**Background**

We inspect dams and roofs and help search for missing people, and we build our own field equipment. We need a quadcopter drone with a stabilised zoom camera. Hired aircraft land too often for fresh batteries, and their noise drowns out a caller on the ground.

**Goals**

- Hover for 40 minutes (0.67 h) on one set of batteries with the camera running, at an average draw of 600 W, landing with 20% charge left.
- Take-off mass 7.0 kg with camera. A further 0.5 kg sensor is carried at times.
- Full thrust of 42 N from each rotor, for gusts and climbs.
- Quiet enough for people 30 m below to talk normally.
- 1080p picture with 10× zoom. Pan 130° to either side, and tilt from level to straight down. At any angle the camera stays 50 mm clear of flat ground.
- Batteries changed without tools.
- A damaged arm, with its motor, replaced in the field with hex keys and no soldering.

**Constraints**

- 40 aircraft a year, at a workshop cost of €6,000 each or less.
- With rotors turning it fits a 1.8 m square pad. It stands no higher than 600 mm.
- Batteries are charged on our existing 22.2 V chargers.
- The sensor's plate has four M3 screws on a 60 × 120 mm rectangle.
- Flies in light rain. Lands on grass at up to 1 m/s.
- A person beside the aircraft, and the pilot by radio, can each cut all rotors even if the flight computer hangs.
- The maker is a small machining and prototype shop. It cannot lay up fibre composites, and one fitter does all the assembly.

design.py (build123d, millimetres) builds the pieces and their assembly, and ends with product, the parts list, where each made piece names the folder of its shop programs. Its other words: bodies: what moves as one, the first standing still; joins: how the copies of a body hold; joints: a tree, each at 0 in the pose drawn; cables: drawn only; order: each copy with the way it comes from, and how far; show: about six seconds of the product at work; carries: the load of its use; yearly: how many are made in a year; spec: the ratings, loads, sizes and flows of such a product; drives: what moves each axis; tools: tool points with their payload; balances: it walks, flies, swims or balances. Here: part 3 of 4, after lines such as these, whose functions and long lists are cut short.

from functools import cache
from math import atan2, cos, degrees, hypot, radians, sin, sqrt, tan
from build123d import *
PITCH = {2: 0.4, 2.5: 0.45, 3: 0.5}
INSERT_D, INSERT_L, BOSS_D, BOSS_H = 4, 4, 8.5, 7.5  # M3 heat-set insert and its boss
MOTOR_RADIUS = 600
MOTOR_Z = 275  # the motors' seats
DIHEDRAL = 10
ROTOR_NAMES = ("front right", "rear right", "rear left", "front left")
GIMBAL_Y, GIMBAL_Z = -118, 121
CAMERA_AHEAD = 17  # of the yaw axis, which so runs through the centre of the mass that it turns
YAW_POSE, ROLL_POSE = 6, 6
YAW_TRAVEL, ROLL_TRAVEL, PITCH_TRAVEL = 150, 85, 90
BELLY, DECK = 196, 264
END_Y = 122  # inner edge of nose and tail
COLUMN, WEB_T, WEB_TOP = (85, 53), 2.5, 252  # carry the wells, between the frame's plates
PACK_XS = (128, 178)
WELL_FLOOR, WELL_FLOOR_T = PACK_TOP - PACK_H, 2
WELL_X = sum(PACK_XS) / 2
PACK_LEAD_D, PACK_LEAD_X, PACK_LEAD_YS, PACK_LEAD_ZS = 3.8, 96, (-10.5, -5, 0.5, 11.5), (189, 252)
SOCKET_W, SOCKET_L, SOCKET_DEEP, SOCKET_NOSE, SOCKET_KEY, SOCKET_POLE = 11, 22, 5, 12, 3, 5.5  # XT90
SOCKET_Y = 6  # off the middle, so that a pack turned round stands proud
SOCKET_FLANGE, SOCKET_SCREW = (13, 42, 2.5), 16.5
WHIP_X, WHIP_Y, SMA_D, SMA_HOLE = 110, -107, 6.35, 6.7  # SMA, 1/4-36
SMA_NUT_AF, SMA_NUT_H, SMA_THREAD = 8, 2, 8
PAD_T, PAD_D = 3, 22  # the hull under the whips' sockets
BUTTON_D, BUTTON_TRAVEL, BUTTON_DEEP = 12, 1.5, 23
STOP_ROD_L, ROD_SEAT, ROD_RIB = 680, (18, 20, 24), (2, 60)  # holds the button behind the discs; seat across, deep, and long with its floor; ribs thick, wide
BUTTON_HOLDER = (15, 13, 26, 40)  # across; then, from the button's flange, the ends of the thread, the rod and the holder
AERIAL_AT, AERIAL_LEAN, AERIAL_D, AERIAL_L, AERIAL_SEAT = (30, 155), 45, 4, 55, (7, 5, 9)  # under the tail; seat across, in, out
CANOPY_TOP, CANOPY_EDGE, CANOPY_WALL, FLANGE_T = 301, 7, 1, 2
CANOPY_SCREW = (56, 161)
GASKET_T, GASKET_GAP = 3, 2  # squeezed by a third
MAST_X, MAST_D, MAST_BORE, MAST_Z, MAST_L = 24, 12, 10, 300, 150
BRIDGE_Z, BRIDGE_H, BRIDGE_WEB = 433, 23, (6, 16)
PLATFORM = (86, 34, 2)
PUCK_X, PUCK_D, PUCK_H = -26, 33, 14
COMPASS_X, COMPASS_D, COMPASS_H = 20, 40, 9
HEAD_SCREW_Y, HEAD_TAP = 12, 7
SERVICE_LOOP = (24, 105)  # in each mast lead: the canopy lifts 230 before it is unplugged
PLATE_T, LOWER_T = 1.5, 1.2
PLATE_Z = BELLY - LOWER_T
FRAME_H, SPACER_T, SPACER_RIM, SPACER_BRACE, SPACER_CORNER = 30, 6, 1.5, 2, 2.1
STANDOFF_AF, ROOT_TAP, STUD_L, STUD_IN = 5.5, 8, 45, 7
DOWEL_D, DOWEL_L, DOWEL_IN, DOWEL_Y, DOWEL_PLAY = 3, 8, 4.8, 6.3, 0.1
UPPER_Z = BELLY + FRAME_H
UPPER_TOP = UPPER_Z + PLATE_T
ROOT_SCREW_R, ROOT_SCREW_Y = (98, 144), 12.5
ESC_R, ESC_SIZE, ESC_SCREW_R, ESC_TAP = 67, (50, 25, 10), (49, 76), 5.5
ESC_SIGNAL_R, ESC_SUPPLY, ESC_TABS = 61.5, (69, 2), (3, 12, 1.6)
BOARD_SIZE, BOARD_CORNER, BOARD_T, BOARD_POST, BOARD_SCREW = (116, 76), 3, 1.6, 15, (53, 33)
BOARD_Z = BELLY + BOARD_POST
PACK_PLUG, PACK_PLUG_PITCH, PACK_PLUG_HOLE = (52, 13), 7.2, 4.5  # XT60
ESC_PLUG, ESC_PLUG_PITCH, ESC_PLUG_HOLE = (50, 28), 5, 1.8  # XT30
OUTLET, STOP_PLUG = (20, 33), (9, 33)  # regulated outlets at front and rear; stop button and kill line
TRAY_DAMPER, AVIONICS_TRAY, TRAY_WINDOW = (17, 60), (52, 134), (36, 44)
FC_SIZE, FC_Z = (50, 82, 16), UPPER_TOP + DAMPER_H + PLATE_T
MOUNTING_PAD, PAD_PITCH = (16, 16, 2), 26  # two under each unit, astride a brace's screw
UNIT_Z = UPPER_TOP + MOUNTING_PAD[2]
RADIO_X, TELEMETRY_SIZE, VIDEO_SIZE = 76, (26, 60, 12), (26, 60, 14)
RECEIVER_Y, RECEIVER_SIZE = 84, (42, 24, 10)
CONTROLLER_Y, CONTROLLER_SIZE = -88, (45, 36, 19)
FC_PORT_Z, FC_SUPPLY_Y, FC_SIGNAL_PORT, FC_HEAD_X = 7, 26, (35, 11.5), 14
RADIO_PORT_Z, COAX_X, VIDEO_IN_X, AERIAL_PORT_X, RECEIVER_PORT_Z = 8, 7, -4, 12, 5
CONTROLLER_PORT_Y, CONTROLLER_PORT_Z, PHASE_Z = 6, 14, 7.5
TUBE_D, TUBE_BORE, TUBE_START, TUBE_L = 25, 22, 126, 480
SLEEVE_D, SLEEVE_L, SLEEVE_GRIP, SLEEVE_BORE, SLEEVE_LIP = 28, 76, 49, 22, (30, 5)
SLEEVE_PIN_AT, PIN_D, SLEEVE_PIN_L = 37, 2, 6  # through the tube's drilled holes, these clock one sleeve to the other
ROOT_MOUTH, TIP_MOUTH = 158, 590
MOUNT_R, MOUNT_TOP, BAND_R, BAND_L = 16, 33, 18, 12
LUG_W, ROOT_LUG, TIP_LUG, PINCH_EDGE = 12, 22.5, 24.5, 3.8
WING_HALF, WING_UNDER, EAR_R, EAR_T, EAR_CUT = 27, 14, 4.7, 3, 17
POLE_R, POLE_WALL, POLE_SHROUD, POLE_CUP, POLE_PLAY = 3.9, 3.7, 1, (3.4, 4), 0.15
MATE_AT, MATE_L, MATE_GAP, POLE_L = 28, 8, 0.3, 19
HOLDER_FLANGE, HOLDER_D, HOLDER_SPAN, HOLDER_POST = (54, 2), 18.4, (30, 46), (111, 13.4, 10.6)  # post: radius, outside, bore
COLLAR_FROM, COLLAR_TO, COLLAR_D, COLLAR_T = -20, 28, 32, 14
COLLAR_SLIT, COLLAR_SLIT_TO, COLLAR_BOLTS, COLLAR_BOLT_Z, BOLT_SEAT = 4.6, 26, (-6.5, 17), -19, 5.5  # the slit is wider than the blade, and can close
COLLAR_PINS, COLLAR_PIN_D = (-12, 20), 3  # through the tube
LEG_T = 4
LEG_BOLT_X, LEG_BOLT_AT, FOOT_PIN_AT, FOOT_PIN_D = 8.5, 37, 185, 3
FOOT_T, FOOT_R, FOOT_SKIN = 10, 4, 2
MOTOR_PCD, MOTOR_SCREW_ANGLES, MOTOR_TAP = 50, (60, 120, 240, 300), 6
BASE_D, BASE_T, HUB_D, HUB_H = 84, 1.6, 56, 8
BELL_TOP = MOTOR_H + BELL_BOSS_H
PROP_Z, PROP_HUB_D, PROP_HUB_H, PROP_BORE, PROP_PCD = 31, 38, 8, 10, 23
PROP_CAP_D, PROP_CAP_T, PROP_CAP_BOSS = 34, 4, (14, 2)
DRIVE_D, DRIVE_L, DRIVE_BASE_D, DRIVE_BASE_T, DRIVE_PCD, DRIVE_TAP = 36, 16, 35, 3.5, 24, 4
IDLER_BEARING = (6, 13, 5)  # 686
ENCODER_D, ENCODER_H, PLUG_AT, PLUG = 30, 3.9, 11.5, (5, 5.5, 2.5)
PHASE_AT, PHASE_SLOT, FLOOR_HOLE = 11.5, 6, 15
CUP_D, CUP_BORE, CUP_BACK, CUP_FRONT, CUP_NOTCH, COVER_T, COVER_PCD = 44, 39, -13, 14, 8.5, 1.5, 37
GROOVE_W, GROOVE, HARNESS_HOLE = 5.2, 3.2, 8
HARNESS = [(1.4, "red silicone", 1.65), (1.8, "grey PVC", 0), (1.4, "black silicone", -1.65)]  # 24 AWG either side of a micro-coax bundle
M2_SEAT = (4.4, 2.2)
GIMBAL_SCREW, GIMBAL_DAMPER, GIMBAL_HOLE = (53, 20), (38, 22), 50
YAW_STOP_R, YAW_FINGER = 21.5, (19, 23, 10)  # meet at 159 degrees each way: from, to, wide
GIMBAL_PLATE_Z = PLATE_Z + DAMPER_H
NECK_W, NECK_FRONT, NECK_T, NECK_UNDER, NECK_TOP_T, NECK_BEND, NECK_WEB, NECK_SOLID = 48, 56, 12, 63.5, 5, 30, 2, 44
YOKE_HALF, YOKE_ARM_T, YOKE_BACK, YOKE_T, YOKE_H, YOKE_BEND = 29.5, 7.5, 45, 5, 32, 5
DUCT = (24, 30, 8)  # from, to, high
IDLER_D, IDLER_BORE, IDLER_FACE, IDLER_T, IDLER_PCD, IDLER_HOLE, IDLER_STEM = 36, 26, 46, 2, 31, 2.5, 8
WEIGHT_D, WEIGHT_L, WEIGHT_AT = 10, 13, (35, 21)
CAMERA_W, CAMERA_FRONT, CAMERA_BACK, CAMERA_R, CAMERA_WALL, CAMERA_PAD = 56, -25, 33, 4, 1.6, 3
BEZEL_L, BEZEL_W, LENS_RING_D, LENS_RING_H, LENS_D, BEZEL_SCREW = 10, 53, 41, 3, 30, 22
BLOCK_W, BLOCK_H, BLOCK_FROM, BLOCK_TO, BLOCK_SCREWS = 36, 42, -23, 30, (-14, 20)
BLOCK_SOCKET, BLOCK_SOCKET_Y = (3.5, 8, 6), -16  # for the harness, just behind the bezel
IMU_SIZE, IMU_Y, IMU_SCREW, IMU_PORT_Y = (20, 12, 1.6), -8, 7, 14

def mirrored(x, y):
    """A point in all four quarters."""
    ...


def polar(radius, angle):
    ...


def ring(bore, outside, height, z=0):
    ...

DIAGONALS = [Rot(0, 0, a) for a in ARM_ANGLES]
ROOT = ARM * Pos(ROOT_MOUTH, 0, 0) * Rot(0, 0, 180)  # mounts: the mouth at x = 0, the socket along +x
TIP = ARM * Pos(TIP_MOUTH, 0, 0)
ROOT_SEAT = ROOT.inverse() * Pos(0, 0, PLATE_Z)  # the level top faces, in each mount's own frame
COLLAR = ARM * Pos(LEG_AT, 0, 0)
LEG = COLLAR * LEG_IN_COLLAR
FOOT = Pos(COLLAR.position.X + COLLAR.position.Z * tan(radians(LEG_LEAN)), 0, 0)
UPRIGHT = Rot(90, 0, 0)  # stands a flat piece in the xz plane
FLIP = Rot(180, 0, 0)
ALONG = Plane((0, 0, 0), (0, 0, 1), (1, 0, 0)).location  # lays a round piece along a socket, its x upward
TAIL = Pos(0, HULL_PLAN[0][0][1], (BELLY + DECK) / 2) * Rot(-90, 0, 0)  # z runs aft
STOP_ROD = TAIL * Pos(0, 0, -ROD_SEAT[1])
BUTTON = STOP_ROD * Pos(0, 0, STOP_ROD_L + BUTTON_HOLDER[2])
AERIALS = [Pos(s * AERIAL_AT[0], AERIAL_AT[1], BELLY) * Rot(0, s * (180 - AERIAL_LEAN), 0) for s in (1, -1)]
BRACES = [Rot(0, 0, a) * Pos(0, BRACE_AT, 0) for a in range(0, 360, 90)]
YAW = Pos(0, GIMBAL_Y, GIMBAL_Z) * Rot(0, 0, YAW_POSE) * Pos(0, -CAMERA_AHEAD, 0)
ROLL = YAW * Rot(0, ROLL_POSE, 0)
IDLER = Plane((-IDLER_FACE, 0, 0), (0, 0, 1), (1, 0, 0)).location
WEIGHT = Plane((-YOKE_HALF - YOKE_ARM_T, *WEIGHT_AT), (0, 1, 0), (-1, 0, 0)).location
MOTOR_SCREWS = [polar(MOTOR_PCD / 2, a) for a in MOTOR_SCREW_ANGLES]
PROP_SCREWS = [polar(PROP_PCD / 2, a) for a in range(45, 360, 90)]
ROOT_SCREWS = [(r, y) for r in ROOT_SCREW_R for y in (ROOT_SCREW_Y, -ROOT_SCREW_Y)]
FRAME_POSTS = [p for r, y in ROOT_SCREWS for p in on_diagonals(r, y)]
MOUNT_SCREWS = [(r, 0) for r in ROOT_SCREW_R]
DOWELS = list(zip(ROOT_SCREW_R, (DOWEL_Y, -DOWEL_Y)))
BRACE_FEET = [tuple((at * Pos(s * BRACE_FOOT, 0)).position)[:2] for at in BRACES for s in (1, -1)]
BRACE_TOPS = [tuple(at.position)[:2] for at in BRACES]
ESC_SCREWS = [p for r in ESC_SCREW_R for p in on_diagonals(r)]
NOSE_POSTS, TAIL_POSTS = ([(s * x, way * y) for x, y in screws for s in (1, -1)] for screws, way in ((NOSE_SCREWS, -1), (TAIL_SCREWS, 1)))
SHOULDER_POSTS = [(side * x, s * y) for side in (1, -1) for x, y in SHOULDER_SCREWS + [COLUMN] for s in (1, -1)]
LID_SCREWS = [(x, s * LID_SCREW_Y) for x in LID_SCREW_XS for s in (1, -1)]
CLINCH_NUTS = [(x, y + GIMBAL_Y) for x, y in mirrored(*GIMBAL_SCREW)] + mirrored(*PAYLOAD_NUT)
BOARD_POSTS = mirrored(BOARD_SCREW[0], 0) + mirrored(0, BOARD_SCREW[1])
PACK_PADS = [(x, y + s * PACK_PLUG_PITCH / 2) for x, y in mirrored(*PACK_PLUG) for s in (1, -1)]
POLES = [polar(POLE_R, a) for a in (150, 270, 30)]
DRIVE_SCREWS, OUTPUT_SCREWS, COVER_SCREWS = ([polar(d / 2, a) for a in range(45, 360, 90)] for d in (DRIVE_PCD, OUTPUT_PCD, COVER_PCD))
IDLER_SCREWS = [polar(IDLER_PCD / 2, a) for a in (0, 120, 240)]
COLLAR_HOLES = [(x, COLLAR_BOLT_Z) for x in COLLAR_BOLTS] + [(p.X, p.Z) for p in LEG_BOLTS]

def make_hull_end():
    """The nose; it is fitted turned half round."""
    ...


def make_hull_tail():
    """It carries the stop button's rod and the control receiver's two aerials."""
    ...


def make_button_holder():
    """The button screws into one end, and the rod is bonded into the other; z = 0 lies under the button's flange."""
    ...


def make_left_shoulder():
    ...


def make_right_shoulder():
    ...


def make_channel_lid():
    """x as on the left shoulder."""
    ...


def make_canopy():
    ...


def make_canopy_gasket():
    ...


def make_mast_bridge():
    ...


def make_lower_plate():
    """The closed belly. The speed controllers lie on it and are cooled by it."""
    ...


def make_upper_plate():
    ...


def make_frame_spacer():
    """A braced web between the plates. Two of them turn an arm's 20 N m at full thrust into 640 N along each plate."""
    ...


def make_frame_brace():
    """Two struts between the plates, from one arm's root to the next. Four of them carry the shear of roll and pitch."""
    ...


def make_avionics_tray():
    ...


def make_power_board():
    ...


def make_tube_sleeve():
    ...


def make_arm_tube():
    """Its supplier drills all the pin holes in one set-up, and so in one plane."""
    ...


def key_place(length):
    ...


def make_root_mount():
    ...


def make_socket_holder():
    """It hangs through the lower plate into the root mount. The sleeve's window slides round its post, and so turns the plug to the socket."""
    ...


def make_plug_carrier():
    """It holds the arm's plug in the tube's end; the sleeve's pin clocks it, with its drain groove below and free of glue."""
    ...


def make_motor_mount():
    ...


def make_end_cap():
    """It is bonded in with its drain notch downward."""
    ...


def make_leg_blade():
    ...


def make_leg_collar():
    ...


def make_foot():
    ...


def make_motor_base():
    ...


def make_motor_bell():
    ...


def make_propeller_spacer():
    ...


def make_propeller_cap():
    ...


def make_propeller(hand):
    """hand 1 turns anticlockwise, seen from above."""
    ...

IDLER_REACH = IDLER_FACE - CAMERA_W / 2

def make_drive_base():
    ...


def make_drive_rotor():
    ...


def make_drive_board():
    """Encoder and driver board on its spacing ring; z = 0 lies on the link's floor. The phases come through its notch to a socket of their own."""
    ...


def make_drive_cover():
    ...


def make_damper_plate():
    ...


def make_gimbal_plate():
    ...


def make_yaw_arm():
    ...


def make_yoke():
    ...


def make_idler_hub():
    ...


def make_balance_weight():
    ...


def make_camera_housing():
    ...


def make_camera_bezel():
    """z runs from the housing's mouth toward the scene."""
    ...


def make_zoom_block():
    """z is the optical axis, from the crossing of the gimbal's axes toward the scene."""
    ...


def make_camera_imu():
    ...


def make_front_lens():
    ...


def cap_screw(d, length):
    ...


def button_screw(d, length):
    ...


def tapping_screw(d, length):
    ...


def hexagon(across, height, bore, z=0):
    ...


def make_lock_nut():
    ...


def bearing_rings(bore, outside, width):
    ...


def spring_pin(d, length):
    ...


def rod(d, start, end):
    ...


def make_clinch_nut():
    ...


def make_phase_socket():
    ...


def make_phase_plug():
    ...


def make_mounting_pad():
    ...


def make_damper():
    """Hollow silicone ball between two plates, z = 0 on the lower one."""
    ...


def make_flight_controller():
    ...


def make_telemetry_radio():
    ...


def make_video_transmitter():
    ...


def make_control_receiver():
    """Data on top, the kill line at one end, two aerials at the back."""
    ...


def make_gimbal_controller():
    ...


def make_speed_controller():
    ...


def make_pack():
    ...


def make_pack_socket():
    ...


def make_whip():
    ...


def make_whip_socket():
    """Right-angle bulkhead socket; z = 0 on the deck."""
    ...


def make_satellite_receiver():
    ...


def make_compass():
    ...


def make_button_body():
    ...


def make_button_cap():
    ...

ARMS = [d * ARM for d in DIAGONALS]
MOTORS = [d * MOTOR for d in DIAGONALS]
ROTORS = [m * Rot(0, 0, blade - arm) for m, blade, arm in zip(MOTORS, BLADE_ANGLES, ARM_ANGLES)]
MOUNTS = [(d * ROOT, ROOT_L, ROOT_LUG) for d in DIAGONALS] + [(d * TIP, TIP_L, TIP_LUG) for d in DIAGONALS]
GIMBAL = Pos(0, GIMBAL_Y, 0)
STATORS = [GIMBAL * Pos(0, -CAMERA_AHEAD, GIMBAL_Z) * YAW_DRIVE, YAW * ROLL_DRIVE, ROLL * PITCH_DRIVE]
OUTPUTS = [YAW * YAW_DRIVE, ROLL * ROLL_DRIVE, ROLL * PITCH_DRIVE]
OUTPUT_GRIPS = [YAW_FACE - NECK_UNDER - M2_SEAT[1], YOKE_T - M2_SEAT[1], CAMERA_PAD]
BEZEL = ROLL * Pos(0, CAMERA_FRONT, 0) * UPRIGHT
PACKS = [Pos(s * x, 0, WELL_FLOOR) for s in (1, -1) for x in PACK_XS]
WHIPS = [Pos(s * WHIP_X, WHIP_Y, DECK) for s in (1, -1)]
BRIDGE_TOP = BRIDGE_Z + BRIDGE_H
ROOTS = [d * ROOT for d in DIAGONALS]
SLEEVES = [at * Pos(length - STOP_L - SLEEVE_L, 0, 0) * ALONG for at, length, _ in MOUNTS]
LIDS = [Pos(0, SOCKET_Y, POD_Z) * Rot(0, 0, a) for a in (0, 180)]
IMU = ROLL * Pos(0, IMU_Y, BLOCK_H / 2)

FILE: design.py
BELLY_INSERTS = [Pos(x, y, BELLY) * FLIP for x, y in NOSE_POSTS + TAIL_POSTS + SHOULDER_POSTS]
DECK_INSERTS = [Rot(0, 0, a) * Pos(s * CANOPY_SCREW[0], CANOPY_SCREW[1], DECK) for a in (180, 0) for s in (1, -1)]
COLUMN_INSERTS = [Pos(x, y, UPPER_Z) for x, y in mirrored(*COLUMN)]
PADS = [(x, s * PAD_PITCH / 2) for x in (-RADIO_X, RADIO_X) for s in (1, -1)] + [(s * PAD_PITCH / 2, y) for y in (RECEIVER_Y, CONTROLLER_Y) for s in (1, -1)]

if __name__ == "__main__":
    sleeve, end_cap, root_mount, motor_mount, tube = make_tube_sleeve(), make_end_cap(), make_root_mount(), make_motor_mount(), make_arm_tube()
    holder, carrier, phase_socket, phase_plug = make_socket_holder(), make_plug_carrier(), make_phase_socket(), make_phase_plug()
    collar, blade, foot, lock_nut, clinch_nut = make_leg_collar(), make_leg_blade(), make_foot(), make_lock_nut(), make_clinch_nut()
    foot_pin, sleeve_pin, collar_pin = spring_pin(FOOT_PIN_D, FOOT_T), spring_pin(PIN_D, SLEEVE_PIN_L), spring_pin(COLLAR_PIN_D, COLLAR_D)
    motor_base, bell, spacer, prop_cap = make_motor_base(), make_motor_bell(), make_propeller_spacer(), make_propeller_cap()
    anticlockwise, clockwise = make_propeller(1), make_propeller(-1)
    drive_base, drive_rotor, drive_board, drive_cover = make_drive_base(), make_drive_rotor(), make_drive_board(), make_drive_cover()
    inner_686, outer_686 = bearing_rings(*IDLER_BEARING)
    mast, insert, stud, dowel = ring(MAST_BORE, MAST_D, MAST_L), ring(3, INSERT_D, INSERT_L, -INSERT_L), rod(3, -STUD_L, 0), rod(DOWEL_D, 0, DOWEL_L)
    frame_spacer, brace, board_post, pad = make_frame_spacer(), make_frame_brace(), hexagon(STANDOFF_AF, BOARD_POST, 3), make_mounting_pad()
    damper, esc, pack, pack_socket, lid = make_damper(), make_speed_controller(), make_pack(), make_pack_socket(), make_channel_lid()
    whip, whip_socket, whip_nut, aerial = make_whip(), make_whip_socket(), hexagon(SMA_NUT_AF, SMA_NUT_H, SMA_D), rod(AERIAL_D, 0, AERIAL_L)
    m2x4, m2x6, m2x8, m3x8, m3x12, m3x25 = cap_screw(2, 4), cap_screw(2, 6), cap_screw(2, 8), cap_screw(3, 8), cap_screw(3, 12), cap_screw(3, 25)
    m25x6, m25x8 = button_screw(2.5, 6), button_screw(2.5, 8)
    m3x5, m3x6, m3x8_button, m3x16 = button_screw(3, 5), button_screw(3, 6), button_screw(3, 8), button_screw(3, 16)
    st22x6, st22x13, st29x9 = tapping_screw(2.2, 6.5), tapping_screw(2.2, 13), tapping_screw(2.9, 9.5)
    assembly = Compound(children=[
        Pos(0, 0, PLATE_Z) * make_lower_plate(),  # Lower plate
        Pos(0, 0, UPPER_Z) * make_upper_plate(),  # Upper plate
        *[Pos(x, y, BELLY) * clinch_nut for x, y in CLINCH_NUTS],  # Clinch nut
        *[d * Pos(sum(ROOT_SCREW_R) / 2, s * ROOT_SCREW_Y - SPACER_T / 2, BELLY + FRAME_H / 2) * UPRIGHT * frame_spacer for d in DIAGONALS for s in (1, -1)],  # Frame spacer
        *[at * Pos(0, -SPACER_T / 2, BELLY) * UPRIGHT * brace for at in BRACES],  # Frame brace
        *[Pos(x, y, PLATE_Z) * FLIP * m3x6 for x, y in BRACE_FEET],  # Brace screw
        *[Pos(x, y, UPPER_TOP) * m3x6 for x, y in BRACE_TOPS],  # Brace screw
        *[d * Pos(r, y, PLATE_Z - STUD_IN + STUD_L) * stud for d in DIAGONALS for r, y in ROOT_SCREWS],  # Frame stud
        *[Pos(x, y, UPPER_TOP) * lock_nut for x, y in FRAME_POSTS],  # Frame nut
        *[d * Pos(r, y, PLATE_Z - DOWEL_IN) * dowel for d in DIAGONALS for r, y in DOWELS],  # Dowel
        *[d * Pos(r, y, BELLY + HOLDER_FLANGE[1]) * m3x8_button for d in DIAGONALS for r, y in MOUNT_SCREWS],  # Mount screw
        *[d * Pos(ESC_R, 0, BELLY) * esc for d in DIAGONALS],  # Speed controller
        *[Pos(x, y, PLATE_Z) * FLIP * m25x6 for x, y in ESC_SCREWS],  # Controller screw
        Pos(0, 0, BOARD_Z) * make_power_board(),  # Power board
        *[Pos(x, y, BELLY) * board_post for x, y in BOARD_POSTS],  # Board standoff
        *[Pos(x, y, PLATE_Z) * FLIP * m3x8_button for x, y in BOARD_POSTS],  # Board screw
        *[Pos(x, y, BOARD_Z + BOARD_T) * m3x8_button for x, y in BOARD_POSTS],  # Board screw
        *[Pos(x, y, UPPER_TOP) * damper for x, y in mirrored(*TRAY_DAMPER)],  # Damper ball
        *[GIMBAL * Pos(x, y, PLATE_Z) * damper for x, y in mirrored(*GIMBAL_DAMPER)],  # Damper ball
        Pos(0, 0, FC_Z - PLATE_T) * make_avionics_tray(),  # Avionics tray
        Pos(0, 0, FC_Z) * make_flight_controller(),  # Flight controller
        *[Pos(x, y, UPPER_TOP) * pad for x, y in PADS],  # Mounting pad
        Pos(-RADIO_X, 0, UNIT_Z) * make_telemetry_radio(),  # Telemetry radio
        Pos(RADIO_X, 0, UNIT_Z) * make_video_transmitter(),  # Video transmitter
        Pos(0, RECEIVER_Y, UNIT_Z) * make_control_receiver(),  # Control receiver
        Pos(0, CONTROLLER_Y, UNIT_Z) * make_gimbal_controller(),  # Gimbal controller

        Rot(0, 0, 180) * make_hull_end(),  # Hull end
        Location() * make_hull_tail(),  # Hull tail
        Location() * make_left_shoulder(),  # Left shoulder
        Location() * make_right_shoulder(),  # Right shoulder
        *[at * insert for at in BELLY_INSERTS + DECK_INSERTS + COLUMN_INSERTS],  # Insert
        *[at * Pos(0, 0, LOWER_T) * m3x6 for at in BELLY_INSERTS],  # Hull screw
        *[at * Pos(0, 0, PLATE_T) * m3x6 for at in COLUMN_INSERTS],  # Hull screw
        *[at * Pos(0, SOCKET_Y) * pack_socket for at in PACKS],  # Pack socket
        *[at * Pos(0, SOCKET_Y + s * SOCKET_SCREW, SOCKET_FLANGE[2]) * st29x9 for at in PACKS for s in (1, -1)],  # Socket screw
        *[at * lid for at in LIDS],  # Channel lid
        *[at * Pos(x, y) * FLIP * st22x6 for at in LIDS for x, y in LID_SCREWS],  # Lid screw
        *[at * pack for at in PACKS],  # Battery pack
        *[at * whip_socket for at in WHIPS],  # Whip socket
        *[at * whip_nut for at in WHIPS],  # Whip nut
        WHIPS[0] * Pos(0, 0, SMA_NUT_H) * whip,  # Video antenna
        WHIPS[1] * Pos(0, 0, SMA_NUT_H) * whip,  # Whip antenna
        *[at * aerial for at in AERIALS],  # Receiver aerial
        BUTTON * make_button_body(),  # Safety button body
        BUTTON * make_button_cap(),  # Safety button
        BUTTON * make_button_holder(),  # Button holder
        STOP_ROD * ring(MAST_BORE, MAST_D, STOP_ROD_L),  # Stop rod
        Pos(0, 0, DECK) * make_canopy_gasket(),  # Canopy gasket
        Location() * make_canopy(),  # Canopy
        *[at * Pos(0, 0, GASKET_GAP + FLANGE_T) * m3x8 for at in DECK_INSERTS],  # Canopy screw
        *[Pos(s * MAST_X, 0, MAST_Z) * mast for s in (1, -1)],  # Mast
        Pos(0, 0, BRIDGE_Z) * make_mast_bridge(),  # Mast bridge
        Pos(PUCK_X, 0, BRIDGE_TOP) * make_satellite_receiver(),  # Satellite receiver
        Pos(COMPASS_X, 0, BRIDGE_TOP) * make_compass(),  # Compass
        *[Pos(x, s * HEAD_SCREW_Y, BRIDGE_TOP - PLATFORM[2]) * FLIP * m25x8 for x in (PUCK_X, COMPASS_X) for s in (1, -1)],  # Head screw

        *[at * root_mount for at in ROOTS],  # Root mount
        *[at * holder for at in ROOTS],  # Socket holder
        *[at * phase_socket for at in ROOTS],  # Phase socket
        *[at * carrier for at in ROOTS],  # Plug carrier
        *[at * phase_plug for at in ROOTS],  # Phase plug
        *[d * TIP * motor_mount for d in DIAGONALS],  # Motor mount
        *[at * Pos(TUBE_START, 0, 0) * ALONG * tube for at in ARMS],  # Arm tube
        *[at * sleeve for at in SLEEVES],  # Tube sleeve
        *[at * Pos(0, (SLEEVE_PIN_L - SLEEVE_D) / 2 + 0.2, SLEEVE_PIN_AT) * UPRIGHT * sleeve_pin for at in SLEEVES],  # Sleeve pin
        *[at * Pos(length, 0, 0) * ALONG * end_cap for at, length, _ in MOUNTS],  # End cap
        *[at * Pos(BAND_L / 2, LUG_W / 2, PINCH_EDGE - lug) * Rot(-90, 0, 0) * m3x12 for at, _, lug in MOUNTS],  # Pinch screw
        *[at * Pos(key_place(length), MOUNT_R, 0) * Rot(-90, 0, 0) * m3x5 for at, length, _ in MOUNTS],  # Key screw
        *[d * COLLAR * collar for d in DIAGONALS],  # Leg collar
        *[d * COLLAR * Pos(x, 0, 0) * UPRIGHT * collar_pin for d in DIAGONALS for x in COLLAR_PINS],  # Collar pin

        *[d * LEG * UPRIGHT * Pos(0, 0, -LEG_T / 2) * blade for d in DIAGONALS],  # Leg blade
        *[d * COLLAR * Pos(x, -BOLT_SEAT, z) * UPRIGHT * m3x16 for d in DIAGONALS for x, z in COLLAR_HOLES],  # Leg bolt
        *[d * COLLAR * Pos(x, BOLT_SEAT, z) * Rot(-90, 0, 0) * lock_nut for d in DIAGONALS for x, z in COLLAR_HOLES],  # Leg nut
        *[d * FOOT * foot for d in DIAGONALS],  # Foot
        *[d * LEG * UPRIGHT * Pos(0, -FOOT_PIN_AT) * foot_pin for d in DIAGONALS],  # Foot pin

        *[at * motor_base for at in MOTORS],  # Motor base
        *[at * Pos(x, y, -EAR_T) * FLIP * m3x8 for at in MOTORS for x, y in MOTOR_SCREWS],  # Motor screw
        *[at * bell for at in ROTORS],  # Motor bell
        *[at * spacer for at in ROTORS],  # Propeller spacer
        *[at * Pos(0, 0, PROP_Z + PROP_HUB_H / 2) * anticlockwise for at in ROTORS[0::2]],  # Anticlockwise propeller
        *[at * Pos(0, 0, PROP_Z + PROP_HUB_H / 2) * clockwise for at in ROTORS[1::2]],  # Clockwise propeller
        *[at * Pos(0, 0, PROP_Z + PROP_HUB_H) * prop_cap for at in ROTORS],  # Propeller cap
        *[at * Pos(x, y, PROP_Z + PROP_HUB_H + PROP_CAP_T) * m3x25 for at in ROTORS for x, y in PROP_SCREWS],  # Propeller screw

        GIMBAL * Pos(0, 0, PLATE_Z - PLATE_T) * make_damper_plate(),  # Damper plate
        *[GIMBAL * Pos(x, y, PLATE_Z - PLATE_T) * FLIP * m3x5 for x, y in mirrored(*GIMBAL_SCREW)],  # Gimbal screw
        GIMBAL * Pos(0, 0, GIMBAL_PLATE_Z) * make_gimbal_plate(),  # Gimbal plate
        GIMBAL * Pos(0, -YAW_STOP_R, GIMBAL_PLATE_Z) * FLIP * m3x8,  # Yaw stop screw
        GIMBAL * Pos(0, -YAW_STOP_R, GIMBAL_PLATE_Z + PLATE_T) * lock_nut,  # Yaw stop nut
        *[at * drive_base for at in STATORS],  # Drive base
        *[at * drive_rotor for at in OUTPUTS],  # Drive rotor
        *[at * Pos(0, 0, -PLATE_T) * drive_board for at in STATORS],  # Drive board
        *[at * Pos(x, y, -PLATE_T - ENCODER_H) * FLIP * m2x8 for at in STATORS for x, y in DRIVE_SCREWS],  # Drive screw
        *[at * Pos(x, y, DRIVE_L + grip) * m2x6 for at, grip in zip(OUTPUTS, OUTPUT_GRIPS) for x, y in OUTPUT_SCREWS],  # Output screw
        *[at * Pos(0, 0, CUP_BACK) * drive_cover for at in STATORS[1:]],  # Drive cover
        *[at * Pos(x, y, CUP_BACK - COVER_T) * FLIP * st22x6 for at in STATORS[1:] for x, y in COVER_SCREWS],  # Cover screw
        YAW * make_yaw_arm(),  # Yaw arm
        ROLL * make_yoke(),  # Yoke
        ROLL * IDLER * make_idler_hub(),  # Idler hub
        *[ROLL * IDLER * Pos(x, y, -IDLER_T) * FLIP * st22x6 for x, y in IDLER_SCREWS],  # Idler screw
        ROLL * IDLER * Pos(0, 0, IDLER_REACH) * inner_686,  # Idler bearing inner
        ROLL * IDLER * Pos(0, 0, IDLER_REACH) * outer_686,  # Idler bearing outer
        ROLL * WEIGHT * make_balance_weight(),  # Balance weight
        ROLL * WEIGHT * Pos(0, 0, WEIGHT_L) * tapping_screw(2.9, 19),  # Weight screw
        ROLL * make_camera_housing(),  # Camera housing
        ROLL * UPRIGHT * make_zoom_block(),  # Zoom camera
        BEZEL * Pos(0, 0, BEZEL_L - 2.5) * make_front_lens(),  # Front lens
        IMU * make_camera_imu(),  # Camera IMU
        *[IMU * Pos(s * IMU_SCREW, 0, IMU_SIZE[2]) * m2x4 for s in (1, -1)],  # IMU screw
        *[ROLL * Pos(0, y, M2_SEAT[1] - CAMERA_W / 2) * FLIP * m2x8 for y in BLOCK_SCREWS],  # Camera screw
        BEZEL * make_camera_bezel(),  # Camera bezel
        *[BEZEL * Pos(x, y, BEZEL_L - 2) * st22x13 for x, y in mirrored(BEZEL_SCREW, BEZEL_SCREW)],  # Bezel screw
    ])


# ================================================================ product
def copies(piece, first, count=1):
    return [f"{piece}-{first + k}" for k in range(count)]


def nth(k, *pieces):
    """The k-th set of these pieces; (piece, n) has n copies in a set."""
    sets = [p if isinstance(p, tuple) else (p, 1) for p in pieces]
    return [name for piece, n in sets for name in copies(piece, k * n + 1, n)]


def point(place, *at):
    return [round(v, 3) for v in (place * Pos(*at)).position]


def way(place, *along):
    return [round(v, 5) for v in (place * Pos(*along)).position - place.position]


def put(names, come_from=None, travel=30):
    step = {"put": [names] if isinstance(names, str) else names}
    return {**step, "from": come_from, "travel": travel} if come_from else step


def made(name, material, finish, **more):
    return {name: {"folder": name.lower().replace(" ", "_"), "material": material, "finish": finish, **more}}


def bought(name, sold_as, material, finish, grams, **more):
    return {name: {"bought": sold_as, "material": material, "finish": finish, "grams": grams, **more}}


def standard(sold_as, *names, finish=None):
    """Blackened stainless steel, unless another finish is named."""
    look = {"finish": finish} if finish else {"material": "stainless steel 304", "finish": BLACKENED}
    return {name: {"bought": sold_as, **look} for name in names}


def thread(d, start, end, male=False, pitch=None):
    return {"male": male, "d": d, "pitch": pitch or PITCH[d], "from": list(start), "to": list(end)}


def cable(d, finish, corners, place=Location(), bodies="frame"):
    """A cable along these corners, bent at a little over three diameters."""
    bodies = [bodies] * len(corners) if isinstance(bodies, str) else bodies
    p = [(place * Pos(*c)).position for c in corners]
    ways = [(b - a).normalized() for a, b in zip(p, p[1:])]
    through = [(bodies[0], p[0], ways[0])]
    for body, at, before, after in zip(bodies[1:], p[1:], ways, ways[1:]):
        back = 3.1 * d * tan(radians(before.get_angle(after)) / 2)
        through += [(body, at - before * back, before), (body, at + after * back, after)]
    through.append((bodies[-1], p[-1], ways[-1]))
    through = [t for t, following in zip(through, through[1:]) if (following[1] - t[1]).length > 0.5] + through[-1:]
    return {"d": d, "finish": finish, "through": [[body, [round(v, 2) for v in at], [round(v, 3) for v in along]] for body, at, along in through]}


UP, DOWN = [0, 0, 1], [0, 0, -1]
ALLOY, STAINLESS, BLACK, NYLON = "aluminium 6061-T6", "stainless steel 303", "black anodised", "#242426 plastic"
SPRING_STEEL, BLACKENED, GLOSS = "stainless spring steel 301", "blackened steel", "#242428 paint"
MOTOR_KIT = "brushless outrunner motor 8108, 88 x 22, 140 KV, 24 V 25 A, balanced, with preloaded bearings rated for 29 inch propellers"
DRIVE_KIT = "gimbal motor 3007, 36 x 16, with 7 mm hollow shaft and encoder magnet, 12 V 1 A"
CAMERA_KIT = "camera block 1080p with 10 x zoom lens, 12 V 3 W"
BUTTON_KIT = "panel push button 12 mm, latching, sealed, 36 V 2 A"
SOCKET_KIT = "SMA right-angle bulkhead socket with nut, 50 ohm"
PROPELLERS = ["Anticlockwise propeller-1", "Clockwise propeller-1", "Anticlockwise propeller-2", "Clockwise propeller-2"]
DRIVE_FIXED = ("Drive base", "Drive board", ("Drive screw", 4))
DRIVE_TURNING = ("Drive rotor", ("Output screw", 4))
# those melted in from below, and those from above
HULL_INSERTS = {"Hull end-1": (copies("Insert", 1, 4), copies("Insert", 21, 2)), "Hull tail-1": (copies("Insert", 5, 4), copies("Insert", 23, 2)),
                "Left shoulder-1": (copies("Insert", 9, 6), copies("Insert", 25, 2)), "Right shoulder-1": (copies("Insert", 15, 6), copies("Insert", 27, 2))}
RADIOS = ["Telemetry radio-1", "Video transmitter-1", "Control receiver-1", "Gimbal controller-1"]


def root_steps(k):
    """A root mount finds its place by its dowels and is screwed fast before anything is stacked on its studs."""
    n, arm = k + 1, ARMS[k]
    return [{"group": f"root {n}", "steps": [put(f"Root mount-{n}"), put(nth(k, ("Dowel", 2)), UP), put(nth(k, ("Frame stud", 4)), UP), put(f"End cap-{n}", way(arm, -1, 0, 0))]},
            {"group": f"holder {n}", "steps": [put(f"Socket holder-{n}"), put(f"Phase socket-{n}", way(arm, 1, 0, 0))]},
            put(f"@root {n}", DOWN, 50), put(f"@holder {n}", UP, 80), put(nth(k, ("Mount screw", 2)), UP, 45)]


def arm_steps(k):
    n, tip, arm, leg = k + 1, k + 5, ARMS[k], DIAGONALS[k] * LEG
    out, inward, left, right, down_leg = way(arm, 1, 0, 0), way(arm, -1, 0, 0), way(arm, 0, 1, 0), way(arm, 0, -1, 0), way(leg, 0, 0, -1)
    return [{"group": f"leg {n}", "steps": [put(f"Leg blade-{n}"), put(f"Foot-{n}", down_leg, 70), put(f"Foot pin-{n}", left)]},
            {"group": f"plug {n}", "steps": [put(f"Plug carrier-{n}"), put(f"Phase plug-{n}", inward)]},
            {"group": f"arm {n}", "steps": [
                put(f"Arm tube-{n}"), put(f"Leg collar-{n}", inward, 270), put(nth(k, ("Collar pin", 2)), left, 40), put(f"@plug {n}", inward),
                put(f"Tube sleeve-{n}", inward, 60), put(f"Sleeve pin-{n}", right), put(f"Tube sleeve-{tip}", out, 60), put(f"Sleeve pin-{tip}", left),
                put(f"Motor mount-{n}", out, 60), put([f"Key screw-{tip}", f"Pinch screw-{tip}"], left), put(f"End cap-{tip}", out),
                put(nth(k, "Motor base", "Motor bell"), UP), put(nth(k, ("Motor screw", 4)), DOWN),
                put(f"@leg {n}", down_leg, 50), put(nth(k, ("Leg nut", 4)), left), put(nth(k, ("Leg bolt", 4)), right)]},
            put(f"@arm {n}", out, 100), put([f"Key screw-{n}", f"Pinch screw-{n}"], right, 15)]


def link_steps(k, link):
    """A drive goes into its link from the front; its board and screws follow from behind."""
    front, back = way(STATORS[k], 0, 0, 1), way(STATORS[k], 0, 0, -1)
    return [put(link), put(nth(k, "Drive base", "Drive rotor"), front, 24), put(f"Drive board-{k + 1}", back), put(nth(k, ("Drive screw", 4)), back)]


def gimbal_steps():
    """The gimbal is built, wired and balanced on the bench. Its covers go on last."""
    ahead, aside = way(ROLL, 0, -1, 0), way(ROLL, -1, 0, 0)
    covers = [put(names, way(STATORS[k + 1], 0, 0, -1)) for k in range(2) for names in (f"Drive cover-{k + 1}", nth(k, ("Cover screw", 4)))]
    return [{"group": "yaw drive", "steps": [*link_steps(0, "Gimbal plate-1"), put("Yaw stop screw-1", DOWN), put("Yaw stop nut-1", UP)]},
            {"group": "yaw link", "steps": link_steps(1, "Yaw arm-1")},
            {"group": "roll link", "steps": [*link_steps(2, "Yoke-1"), put("Balance weight-1", aside), put("Weight screw-1", aside)]},
            {"group": "camera shell", "steps": [put("Camera housing-1"), put(["Idler bearing outer-1", "Idler bearing inner-1"], aside)]},
            {"group": "camera block", "steps": [put(["Zoom camera-1", "Front lens-1"]), put("Camera IMU-1", way(ROLL, 0, 0, 1)), put(copies("IMU screw", 1, 2), way(ROLL, 0, 0, 1))]},
            {"group": "gimbal", "steps": [
                put("Damper plate-1"), put(copies("Damper ball", 5, 4), UP), put("@yaw drive", UP),
                put("@yaw link", DOWN), put(copies("Output screw", 1, 4), DOWN), put("@roll link", ahead), put(copies("Output screw", 5, 4), ahead),
                {"put": ["@camera shell"], "path": [way(ROLL, -1.2, 0, 0), way(ROLL, 0, -70, 0)]}, put(copies("Output screw", 9, 4), aside, 85),
                put("Idler hub-1", aside), put(copies("Idler screw", 1, 3), aside), put("@camera block", ahead, 80), put(copies("Camera screw", 1, 2), way(ROLL, 0, 0, -1)),
                put("Camera bezel-1", ahead), put(copies("Bezel screw", 1, 4), ahead), *covers]}]


def hull_steps(piece, *more):
    below, above = HULL_INSERTS[piece]
    return {"group": piece.lower(), "steps": [put(piece), put(below, DOWN, 10), put(above, UP, 10), *more]}


def shoulder_fittings(side):
    """The sockets drop in with their leads on; the lid follows when these are laid."""
    return [put(nth(side, ("Pack socket", 2)), UP, 110), put(nth(side, ("Socket screw", 4)), UP, 100), put(nth(side, "Channel lid"), DOWN), put(nth(side, ("Lid screw", 4)), DOWN),
            {"put": nth(side, "Whip socket"), "path": [[0, 0, -12], [(-1, 1)[side] * 50, 0, 0]]}, put(nth(side, "Whip nut"), UP)]


def pack_leads(side):
    """12 AWG from both sockets of a shoulder: along its channel, up through its comb, and over the frame to a keyed XT60 on the power board."""
    low, high = PACK_LEAD_ZS
    poles = [(x, SOCKET_Y + s * SOCKET_POLE) for x in PACK_XS[::-1] for s in (-1, 1)]
    pads = sorted(y for x, y in PACK_PADS if x > 0)
    for (x, y), lane, pad_y, colour in zip(poles, PACK_LEAD_YS, pads, 2 * ("red silicone", "black silicone")):
        corners = [(x, y, WELL_FLOOR - SOCKET_DEEP), (x, y, low), *[(WELL_X - 5, lane, low)] * (x > WELL_X), (PACK_LEAD_X, lane, low), (PACK_LEAD_X, lane, high),
                   (PACK_PLUG[0], pad_y, high), (PACK_PLUG[0], pad_y, BOARD_Z + BOARD_T)]
        yield cable(PACK_LEAD_D, colour, [(side * x, y, z) for x, y, z in corners])


def arm_leads(diagonal):
    """Three 16 AWG phases from a speed controller to its socket in the root mount, and from the arm's plug over the collar's pins to the motor."""
    level, post = BELLY + PHASE_Z, HOLDER_POST[0] - 2
    socket_end, plug_end = MATE_AT - MATE_L + POLE_L - POLE_CUP[1], MATE_AT - MATE_GAP - POLE_L + POLE_CUP[1]
    for (y, z), lane in zip(POLES, (2.7, 0, -2.7)):
        corner = ROOT_MOUTH - (post + z * sin(radians(DIHEDRAL))) / cos(radians(DIHEDRAL))
        yield cable(2.6, "black silicone", [(ESC_R + ESC_SIZE[0] / 2, -y, level), (post, -y, level), point(ROOT, corner, y, z), point(ROOT, socket_end, y, z)], diagonal)
        yield cable(2.6, "black silicone", [point(ROOT, plug_end, y, z), point(ROOT, -10, y, z), point(ROOT, -60, lane, 4), point(TIP, 8, -lane, 4),
                                            (MOTOR_RADIUS + 18, -lane, MOTOR_Z + 2), (MOTOR_RADIUS + 33, -lane, MOTOR_Z + 5)], diagonal)


def avionics_leads():
    (ox, oy), (stop_x, stop_y), board, fc_x, fc_y = OUTLET, STOP_PLUG, BOARD_Z + BOARD_T, FC_SIZE[0] / 2, FC_SIZE[1] / 2
    fc, fc_top, radio, inner = FC_Z + FC_PORT_Z, FC_Z + FC_SIZE[2], UNIT_Z + RADIO_PORT_Z, RADIO_X - VIDEO_SIZE[0] / 2
    box_x, box_y, box_z, side_y = CONTROLLER_SIZE[0] / 2, CONTROLLER_Y + CONTROLLER_SIZE[1] / 2, UNIT_Z + CONTROLLER_PORT_Z, CONTROLLER_Y + CONTROLLER_PORT_Y
    radio_y, coax_x, video_x, receiver = -VIDEO_SIZE[1] / 2, RADIO_X + COAX_X, RADIO_X + VIDEO_IN_X, UNIT_Z + RECEIVER_PORT_Z
    (sx, sy), signal_y, signal_z, esc_top = polar(ESC_SIGNAL_R, 45), FC_SIGNAL_PORT[0], FC_Z + FC_SIGNAL_PORT[1], BELLY + ESC_SIZE[2]
    loop_x, loop_y, loop_z, beside, low = MAST_X + SERVICE_LOOP[0], -SERVICE_LOOP[1], fc_top + 14, fc_x + 10, UPPER_TOP + 4
    for s, aerial_place in zip((1, -1), AERIALS):  # 5 V inputs, whips, mast heads, receiver aerials and the stop button's two cores
        yield cable(2.2, "red PVC", [(s * ox, oy, board), (s * ox, oy, UPPER_Z), (s * beside, FC_SUPPLY_Y, UPPER_Z), (s * beside, FC_SUPPLY_Y, fc), (s * fc_x, FC_SUPPLY_Y, fc)])
        yield cable(2.5, "black PVC", [(s * coax_x, radio_y, radio), (s * coax_x, radio_y - 14, radio), (s * WHIP_X, WHIP_Y + 22, DECK - 11), (s * WHIP_X, WHIP_Y + 3.5, DECK - 11)])
        yield cable(3, "black PVC", [(s * MAST_X, 0, BRIDGE_TOP), (s * MAST_X, 0, loop_z + 8), (s * MAST_X, loop_y, loop_z + 4), (s * loop_x, loop_y, loop_z),
                                     (s * loop_x, 0, loop_z), (s * FC_HEAD_X, 0, loop_z), (s * FC_HEAD_X, 0, fc_top)])
        x, y = s * AERIAL_PORT_X, RECEIVER_Y + RECEIVER_SIZE[1] / 2
        yield cable(1.4, "grey PVC", [(x, y, receiver), (x, y + 16, receiver), point(aerial_place, 0, 0, -25), point(aerial_place, 0, 0, 0)])
        o = 0.7 * s
        yield cable(1.2, "white PVC", [point(BUTTON, 2.5 * s, 0, -BUTTON_DEEP), point(TAIL, 2.5 * s, 0, -ROD_SEAT[2] - 11), (beside + o, END_Y - 10, low),
                                       (beside + o, stop_y + 16 - o, low), (stop_x + o, stop_y, low), (stop_x + o, stop_y, board)])
    for qx, qy in mirrored(1, 1):  # throttle signals, and each speed controller's 14 AWG pair to its keyed XT30
        yield cable(1.6, "white PVC", [(qx * sx, qy * sy, esc_top), (qx * sx, qy * sy, signal_z), (qx * (fc_x + 8), qy * signal_y, signal_z), (qx * fc_x, qy * signal_y, signal_z)])
        for s, colour in ((-1, "red silicone"), (1, "black silicone")):
            (x, y, _), pad_x = point(Rot(0, 0, 45), ESC_SUPPLY[0], -s * ESC_SUPPLY[1], 0), ESC_PLUG[0] + s * ESC_PLUG_PITCH / 2
            yield cable(3, colour, [(qx * x, qy * y, esc_top), (qx * x, qy * y, FC_Z), (qx * pad_x, qy * ESC_PLUG[1], FC_Z), (qx * pad_x, qy * ESC_PLUG[1], board)])
    # 12 V to the video transmitter and, in 20 AWG, to the gimbal controller
    yield cable(2.2, "red PVC", [(ox, -oy, board), (ox, -oy, UPPER_Z), (beside + 5, 0, radio), (inner, 0, radio)])
    yield cable(3, "red PVC", [(-ox, -oy, board), (-ox, -oy, low), (-beside, -oy - 16, low), (-beside, side_y, radio), (-box_x, side_y, radio)])
    # telemetry, control receiver and its kill line, gimbal commands and video
    yield cable(2, "grey PVC", [(-fc_x, 0, fc), (-fc_x - 8, 0, fc), (8 - inner, 0, radio), (-inner, 0, radio)])
    yield cable(2, "grey PVC", [(0, fc_y, fc), (0, RECEIVER_Y, fc), (0, RECEIVER_Y, UNIT_Z + RECEIVER_SIZE[2])])
    yield cable(1.6, "white PVC", [(-RECEIVER_SIZE[0] / 2, RECEIVER_Y, receiver), (-beside, RECEIVER_Y, receiver), (-beside, stop_y + 16, low),
                                   (-stop_x, stop_y, low), (-stop_x, stop_y, board)])
    yield cable(2, "grey PVC", [(0, -fc_y, fc), (0, -fc_y - 6, fc), (0, box_y + 6, box_z), (0, box_y, box_z)])
    yield cable(2, "black PVC", [(box_x, side_y, radio), (beside + 10, side_y, radio), (video_x, radio_y - 14, radio), (video_x, radio_y, radio)])


def gimbal_leads():
    """Plugged leads from board to board through the hollow shafts; they twist over their length in each."""
    plug, outer, inner = -PLATE_T - ENCODER_H - 1.6, PLUG_AT + PLUG[0] / 2, PLUG_AT - PLUG[0] / 2
    yaw, roll, pitch = STATORS
    box_y, box_z, under, yaw_z = CONTROLLER_Y - CONTROLLER_SIZE[1] / 2, UNIT_Z + CONTROLLER_PORT_Z, UPPER_Z - 1.8, GIMBAL_PLATE_Z - plug
    level, behind, beside, across = NECK_UNDER + 3.4, NECK_FRONT + NECK_T - 1.5, YOKE_HALF + GROOVE / 2, YOKE_BACK + GROOVE / 2
    bend, turn, socket_x = NECK_BEND + 6, GIMBAL_Y + outer + 10, (BLOCK_W + BLOCK_SOCKET[0]) / 2 + 0.5
    for d, colour, o in HARNESS:
        yield cable(d, colour, [(o, box_y, box_z), (o, box_y - 20, box_z), (o, box_y - 20, under), (o, turn, under), (o, turn, yaw_z), point(yaw, outer, o, plug)])
        yield cable(d, colour, [point(yaw, inner, o, plug), point(yaw, 0, o, plug), point(YAW, o, CAMERA_AHEAD, level),
                                *[point(YAW, o, behind - bend + bend * sin(radians(a)), level - bend + bend * cos(radians(a))) for a in range(0, 76, 15)],
                                point(YAW, o, behind + 1, 31), point(roll, outer + 10, -o, plug), point(roll, outer, -o, plug)], bodies=["frame"] * 2 + ["gimbal yaw"] * 10)
        yield cable(d, colour, [point(roll, inner, -o, plug), point(roll, 0, -o, plug), point(ROLL, 0, across, o), point(ROLL, beside - 4, across, o),
                                point(ROLL, beside, YOKE_BACK - 2.4, o), point(ROLL, beside, DUCT[0] + 1.5, o), point(pitch, DUCT[0] + 1.5, -o, plug), point(pitch, outer, -o, plug)],
                    bodies=["gimbal yaw"] * 2 + ["gimbal roll"] * 6)
        yield cable(d, colour, [point(pitch, inner, o, plug), point(pitch, 0, o, plug), point(ROLL, socket_x, 0, -o), point(ROLL, socket_x, BLOCK_SOCKET_Y + BLOCK_SOCKET[2] / 2, -o)],
                    bodies=["gimbal roll"] * 2 + ["camera"] * 2)
    for place, body in zip(STATORS, ("frame", "gimbal yaw", "gimbal roll")):  # each motor's phases, to its board
        for o in (-0.7, 0, 0.7):
            yield cable(0.9, "red PVC", [(o - PHASE_AT, -o, DRIVE_BASE_T), (o - PHASE_AT, -o, CUP_BACK + 1.5), (o, PLUG_AT - o, CUP_BACK + 1.5),
                                         (o, PLUG_AT - o, -PLATE_T - ENCODER_H - PLUG[2])], place, body)
    z = BLOCK_H / 2 + IMU_SIZE[2] + 0.6
    yield cable(1.2, "grey PVC", [(0, IMU_Y + IMU_SIZE[1] / 2, z), (0, IMU_PORT_Y - PLUG[1] / 2, z - 0.8)], ROLL, "camera")


product = {
    "name": "Quiet long-endurance quadcopter with gimbal camera",
    "yearly": 40,
    "pieces": {
        **made("Hull end", "PA12", GLOSS), **made("Hull tail", "PA12", GLOSS), **made("Left shoulder", "PA12", GLOSS), **made("Right shoulder", "PA12", GLOSS),
        **made("Channel lid", "PA12", NYLON), **made("Socket holder", "PA12", NYLON), **made("Plug carrier", "PA12", NYLON),
        **made("Canopy", "PA12", "#d6d23a paint"), **made("Canopy gasket", "foam", "black foam"), **made("Mast bridge", "PA12", NYLON),
        **made("Lower plate", ALLOY, BLACK), **made("Upper plate", ALLOY, BLACK), **made("Avionics tray", ALLOY, BLACK),
        **made("Frame spacer", ALLOY, BLACK), **made("Frame brace", ALLOY, BLACK), **made("Power board", "FR4", "green"),
        **made("Root mount", ALLOY, BLACK, threads=[thread(3, point(ROOT_SEAT, r, y, 0), point(ROOT_SEAT, r, y, -ROOT_TAP)) for r, y in ROOT_SCREWS + MOUNT_SCREWS]),
        **made("Motor mount", ALLOY, BLACK), **made("Tube sleeve", ALLOY, BLACK), **made("End cap", "PA12", NYLON),
        **made("Leg collar", "PA12", NYLON), **made("Leg blade", "aluminium 7075-T6", BLACK), **made("Foot", "PA12", NYLON),
        **made("Propeller spacer", ALLOY, BLACK), **made("Propeller cap", ALLOY, BLACK),
        **made("Button holder", ALLOY, BLACK, threads=[thread(BUTTON_D, (0, 0, 0), (0, 0, -BUTTON_HOLDER[1]), pitch=0.75)]),
        **made("Damper plate", ALLOY, BLACK), **made("Gimbal plate", ALLOY, BLACK), **made("Drive cover", "PA12", NYLON), **made("Yaw arm", "PA12", NYLON),
        **made("Yoke", "PA12", NYLON), **made("Idler hub", STAINLESS, BLACKENED), **made("Balance weight", STAINLESS, BLACKENED),
        **made("Camera housing", "PA12", NYLON), **made("Camera bezel", "PA12", NYLON),

        **bought("Arm tube", "roll-wrapped carbon fibre tube 25 x 22, mostly lengthwise plies for an axial modulus of 120 GPa or more, cut to 480 and cross-drilled", "carbon fibre", "#141416 paint", 82),
        **bought("Mast", "roll-wrapped carbon fibre tube 12 x 10, cut to 150", "carbon fibre", "#141416 paint", 8),
        **bought("Anticlockwise propeller", "carbon propeller 29 x 9.5 inch, anticlockwise", "carbon fibre", "#5c5a5c paint", 78),
        **bought("Clockwise propeller", "carbon propeller 29 x 9.5 inch, clockwise", "carbon fibre", "#5c5a5c paint", 78),
        **bought("Motor base", MOTOR_KIT, "aluminium", BLACK, 150, threads=[thread(3, (x, y, 0), (x, y, MOTOR_TAP)) for x, y in MOTOR_SCREWS]),
        **bought("Motor bell", MOTOR_KIT, "aluminium", BLACK, 100, threads=[thread(3, (x, y, BELL_TOP), (x, y, BELL_TOP - MOTOR_TAP - 0.5)) for x, y in PROP_SCREWS]),
        **bought("Drive base", DRIVE_KIT, "aluminium", BLACK, 25, threads=[thread(2, (x, y, 0), (x, y, DRIVE_TAP)) for x, y in DRIVE_SCREWS]),
        **bought("Drive rotor", DRIVE_KIT, "aluminium", BLACK, 22, threads=[thread(2, (x, y, DRIVE_L), (x, y, DRIVE_L - DRIVE_TAP)) for x, y in OUTPUT_SCREWS]),
        **bought("Drive board", "gimbal driver module with 14 bit magnetic encoder, 12 V 1.5 A", "FR4", "green", 3),
        **bought("Camera IMU", "gimbal IMU module with three-axis gyroscope and accelerometer, 5 V 0.1 W", "FR4", "green", 1),
        **bought("Zoom camera", CAMERA_KIT, "ABS", "#18181a plastic", 85,
                 threads=[*[thread(2, (0, -BLOCK_H / 2, -y), (0, 5 - BLOCK_H / 2, -y)) for y in BLOCK_SCREWS],
                          *[thread(2, (x, BLOCK_H / 2, -IMU_Y), (x, BLOCK_H / 2 - 3.5, -IMU_Y)) for x in (IMU_SCREW, -IMU_SCREW)]]),
        **bought("Front lens", CAMERA_KIT, "glass", "#10141a glass", 2),
        **bought("Battery pack", "lithium polymer pack 6S, 22.2 V 6.2 Ah in a hard case, with XT90 plug, 40 A fuse and a protection circuit that reads its thermistor", "ABS", "#1c1c1e plastic", 725),
        **bought("Pack socket", "XT90 anti-spark panel socket, 45 A", "PA6", "yellow plastic", 9),
        **bought("Phase socket", "MT60 keyed three-pole socket, 30 A", "PA6", "yellow plastic", 3.3),
        **bought("Phase plug", "MT60 keyed three-pole plug, 30 A", "PA6", "yellow plastic", 3.3),
        **bought("Speed controller", "brushless speed controller 6S 40 A, sealed, with heat spreader and XT30 plug", "aluminium", "dark grey anodised", 26,
                 threads=[thread(2.5, (r - ESC_R, 0, 0), (r - ESC_R, 0, ESC_TAP)) for r in ESC_SCREW_R]),
        **bought("Flight controller", "flight controller with gyroscopes, accelerometers and barometer, 5 V 2.5 W", "ABS", "dark grey plastic", 38),
        **bought("Telemetry radio", "telemetry radio 868 MHz, 5 V 1 W", "ABS", "grey plastic", 16),
        **bought("Video transmitter", "video transmitter 5.8 GHz, 12 V 4 W", "aluminium", "grey anodised", 24),
        **bought("Control receiver", "radio control receiver 2.4 GHz with two aerial sockets and an isolated, normally open 30 V switch contact, 5 V 0.5 W", "ABS", "grey plastic", 10),
        **bought("Receiver aerial", "sleeve dipole 2.4 GHz, 4 x 55, with coaxial lead and plug", "TPU", "#1c1c1e plastic", 1.5),
        **bought("Gimbal controller", "gimbal controller and video interface, 12 V 2 W", "aluminium", BLACK, 30),
        **{name: entry for head, sold_as, grams in (("Satellite receiver", "satellite receiver with patch antenna, 5 V 0.3 W", 18), ("Compass", "three-axis compass module, 5 V 0.1 W", 10))
           for name, entry in bought(head, sold_as, "ABS", "#303034 plastic", grams, threads=[thread(2.5, (0, y, 0), (0, y, HEAD_TAP)) for y in (HEAD_SCREW_Y, -HEAD_SCREW_Y)]).items()},
        **{name: entry for whip_name, band in (("Whip antenna", "868 MHz"), ("Video antenna", "5.8 GHz"))
           for name, entry in bought(whip_name, f"whip antenna {band}, 257 mm, SMA plug", "TPU", "#1c1c1e plastic", 22,
                                     threads=[thread(SMA_D, (0, 0, 0), (0, 0, SMA_THREAD - SMA_NUT_H), pitch=0.706)]).items()},
        **bought("Whip socket", SOCKET_KIT, "brass", "gold", 4, threads=[thread(SMA_D, (0, 0, -PAD_T), (0, 0, SMA_THREAD - 0.5), True, 0.706)]),
        **bought("Whip nut", "SMA panel nut 1/4-36", "brass", "gold", 0.4, threads=[thread(SMA_D, (0, 0, 0), (0, 0, SMA_NUT_H), pitch=0.706)]),
        **bought("Safety button body", BUTTON_KIT, "stainless steel 304", "stainless steel", 5, threads=[thread(BUTTON_D, (0, 0, 0), (0, 0, -12), True, 0.75)]),
        **bought("Safety button", BUTTON_KIT, "stainless steel 304", "stainless steel", 0.8),
        **bought("Stop rod", "roll-wrapped carbon fibre tube 12 x 10, cut to 680", "carbon fibre", "#141416 paint", 36),
        **bought("Damper ball", "silicone damper ball 14 mm, for 8 mm holes", "silicone", "black rubber", 1.5, flexible=True),
        **bought("Mounting pad", "double-sided foam mounting pad 16 x 16 x 2", "foam", "grey foam", 0.2),
        **bought("Board standoff", "hexagon standoff M3 x 15, female-female, 5.5 across flats, nylon", "PA6", "white plastic", 0.35, threads=[thread(3, (0, 0, 0), (0, 0, BOARD_POST))]),
        **bought("Foot pin", "stainless slotted spring pin ISO 8752 3 x 10", SPRING_STEEL, BLACKENED, 0.334, flexible=True),
        **bought("Sleeve pin", "stainless slotted spring pin ISO 8752 2 x 6", SPRING_STEEL, BLACKENED, 0.087, flexible=True),
        **bought("Collar pin", "stainless slotted spring pin ISO 8752 3 x 32", SPRING_STEEL, BLACKENED, 1.07, flexible=True),
        **standard("BEARING 686", "Idler bearing outer", "Idler bearing inner", finish="steel"), **standard("INSERT M3x4", "Insert", finish="brass"),
        **standard("CLINCH M3", "Clinch nut"), **standard("ISO10511 M3", "Leg nut", "Yaw stop nut", "Frame nut"), **standard("ROD M3x45", "Frame stud"), **standard("ISO2338 3x8", "Dowel"),
        **standard("ISO7380 M3x5", "Key screw", "Gimbal screw"), **standard("ISO7380 M3x6", "Hull screw", "Brace screw"), **standard("ISO7380 M3x8", "Board screw", "Mount screw"),
        **standard("ISO7380 M3x16", "Leg bolt"), **standard("ISO7380 M2.5x6", "Controller screw"), **standard("ISO7380 M2.5x8", "Head screw"),
        **standard("ISO4762 M3x8", "Motor screw", "Canopy screw", "Yaw stop screw"), **standard("ISO4762 M3x12", "Pinch screw"), **standard("ISO4762 M3x25", "Propeller screw"),
        **standard("ISO4762 M2x4", "IMU screw"), **standard("ISO4762 M2x6", "Output screw"), **standard("ISO4762 M2x8", "Drive screw", "Camera screw"),
        **standard("TAPPING 2.2x6.5", "Cover screw", "Idler screw", "Lid screw"), **standard("TAPPING 2.2x13", "Bezel screw"),
        **standard("TAPPING 2.9x9.5", "Socket screw"), **standard("TAPPING 2.9x19", "Weight screw"),
    },
    "bodies": {
        "frame": ["Lower plate-1"],
        **{f"{name} rotor": nth(k, "Motor bell", "Propeller spacer", "Propeller cap", ("Propeller screw", 4)) + [PROPELLERS[k]] for k, name in enumerate(ROTOR_NAMES)},
        "gimbal yaw": [*nth(0, "Yaw arm", *DRIVE_TURNING, "Drive cover", ("Cover screw", 4)), *nth(1, *DRIVE_FIXED)],
        "gimbal roll": [*nth(0, "Yoke", "Idler hub", ("Idler screw", 3), "Idler bearing inner", "Balance weight", "Weight screw"),
                        *nth(1, *DRIVE_TURNING, "Drive cover", ("Cover screw", 4)), *nth(2, *DRIVE_FIXED)],
        "camera": [*nth(0, "Camera housing", "Zoom camera", "Front lens", ("Camera screw", 2), "Camera IMU", ("IMU screw", 2), "Camera bezel", ("Bezel screw", 4), "Idler bearing outer"),
                   *nth(2, *DRIVE_TURNING)],
        "button": ["Safety button-1"],
    },
    "joins": [
        # every screw and stud that runs in metal without a lock nut is set with thread locker; only its thread is listed
        *[[insert, piece, "press"] for piece, (below, above) in HULL_INSERTS.items() for insert in below + above],  # knurled inserts, melted in
        *[[nut, "Lower plate-1", "press"] for nut in copies("Clinch nut", 1, len(CLINCH_NUTS))],
        *[[f"Battery pack-{k + 1}", ("Left shoulder-1", "Right shoulder-1")[k // 2], "snap"] for k in range(4)],
        ["Canopy gasket-1", "Canopy-1", "glue"], *[[f"Mast-{n}", piece, "glue"] for n in (1, 2) for piece in ("Canopy-1", "Mast bridge-1")],
        *[[f"Receiver aerial-{n}", "Hull tail-1", "glue"] for n in (1, 2)],
        *[["Stop rod-1", piece, "glue"] for piece in ("Hull tail-1", "Button holder-1")],
        ["Flight controller-1", "Avionics tray-1", "glue"],  # on adhesive tape that peels off
        *[[pad, piece, "glue"] for k, radio in enumerate(RADIOS) for pad in nth(k, ("Mounting pad", 2)) for piece in (radio, "Upper plate-1")],
        *[[ball, plate, "snap"] for k, plates in enumerate((("Upper plate-1", "Avionics tray-1"), ("Damper plate-1", "Gimbal plate-1")))
          for ball in nth(k, ("Damper ball", 4)) for plate in plates],
        *[join for k, mount in enumerate(copies("Root mount", 1, 4) + copies("Motor mount", 1, 4)) for join in (
            [f"Tube sleeve-{k + 1}", f"Arm tube-{k % 4 + 1}", "glue"], [f"Sleeve pin-{k + 1}", f"Tube sleeve-{k + 1}", "press"],
            [mount, f"Tube sleeve-{k + 1}", "clamp"], [f"End cap-{k + 1}", mount, "glue"])],
        *[[f"{a}-{j + 1}", f"{b}-{j // 2 + 1}", "press"] for j in range(8) for a, b in (("Dowel", "Root mount"), ("Collar pin", "Leg collar"))],
        *[[f"{a}-{n}", f"{b}-{n}", how] for n in range(1, 5) for a, b, how in (
            ("Leg collar", "Arm tube", "clamp"), ("Foot pin", "Foot", "press"),
            ("Phase socket", "Socket holder", "glue"), ("Phase plug", "Plug carrier", "glue"), ("Plug carrier", "Arm tube", "glue"))],
        ["Front lens-1", "Zoom camera-1", "glue"], ["Idler bearing outer-1", "Camera housing-1", "glue"],
    ],
    "joints": [
        *[{"name": name, "type": "hinge", "on": "frame", "moves": f"{name} rotor", "at": point(at, 0, 0, HUB_H), "axis": UP} for name, at in zip(ROTOR_NAMES, MOTORS)],
        # the gimbal's ranges are the controller's; the stops just beyond them keep the harness from winding up
        {"name": "yaw", "type": "hinge", "on": "frame", "moves": "gimbal yaw", "at": point(STATORS[0], 0, 0, 7), "axis": UP, "range": [-YAW_TRAVEL - YAW_POSE, YAW_TRAVEL - YAW_POSE]},
        {"name": "roll", "type": "hinge", "on": "gimbal yaw", "moves": "gimbal roll", "at": point(STATORS[1], 0, 0, 7), "axis": way(YAW, 0, 1, 0),
         "range": [-ROLL_TRAVEL - ROLL_POSE, ROLL_TRAVEL - ROLL_POSE]},
        {"name": "pitch", "type": "hinge", "on": "gimbal roll", "moves": "camera", "at": point(ROLL, 0, 0, 0), "axis": way(ROLL, 1, 0, 0), "range": [-PITCH_TRAVEL, PITCH_TRAVEL]},
        {"name": "safety button", "type": "slide", "on": "frame", "moves": "button", "at": point(BUTTON, 0, 0, BUTTON_TRAVEL), "axis": way(BUTTON, 0, 0, -1), "range": [0, BUTTON_TRAVEL]},
    ],
    "drives": [
        # 140 rpm/V is 0.068 N m/A: 12 A all day, 21 A at full thrust, 2550 rpm
        *[{"joint": name, "by": nth(k, "Motor base", "Motor bell"), "rated": 0.8, "peak": 1.4, "speed": 15300, "brake": False} for k, name in enumerate(ROTOR_NAMES)],
        *[{"joint": name, "by": nth(k, "Drive base", "Drive rotor"), "rated": 0.06, "peak": 0.12, "speed": 90, "brake": False} for k, name in enumerate(("yaw", "roll", "pitch"))],
    ],
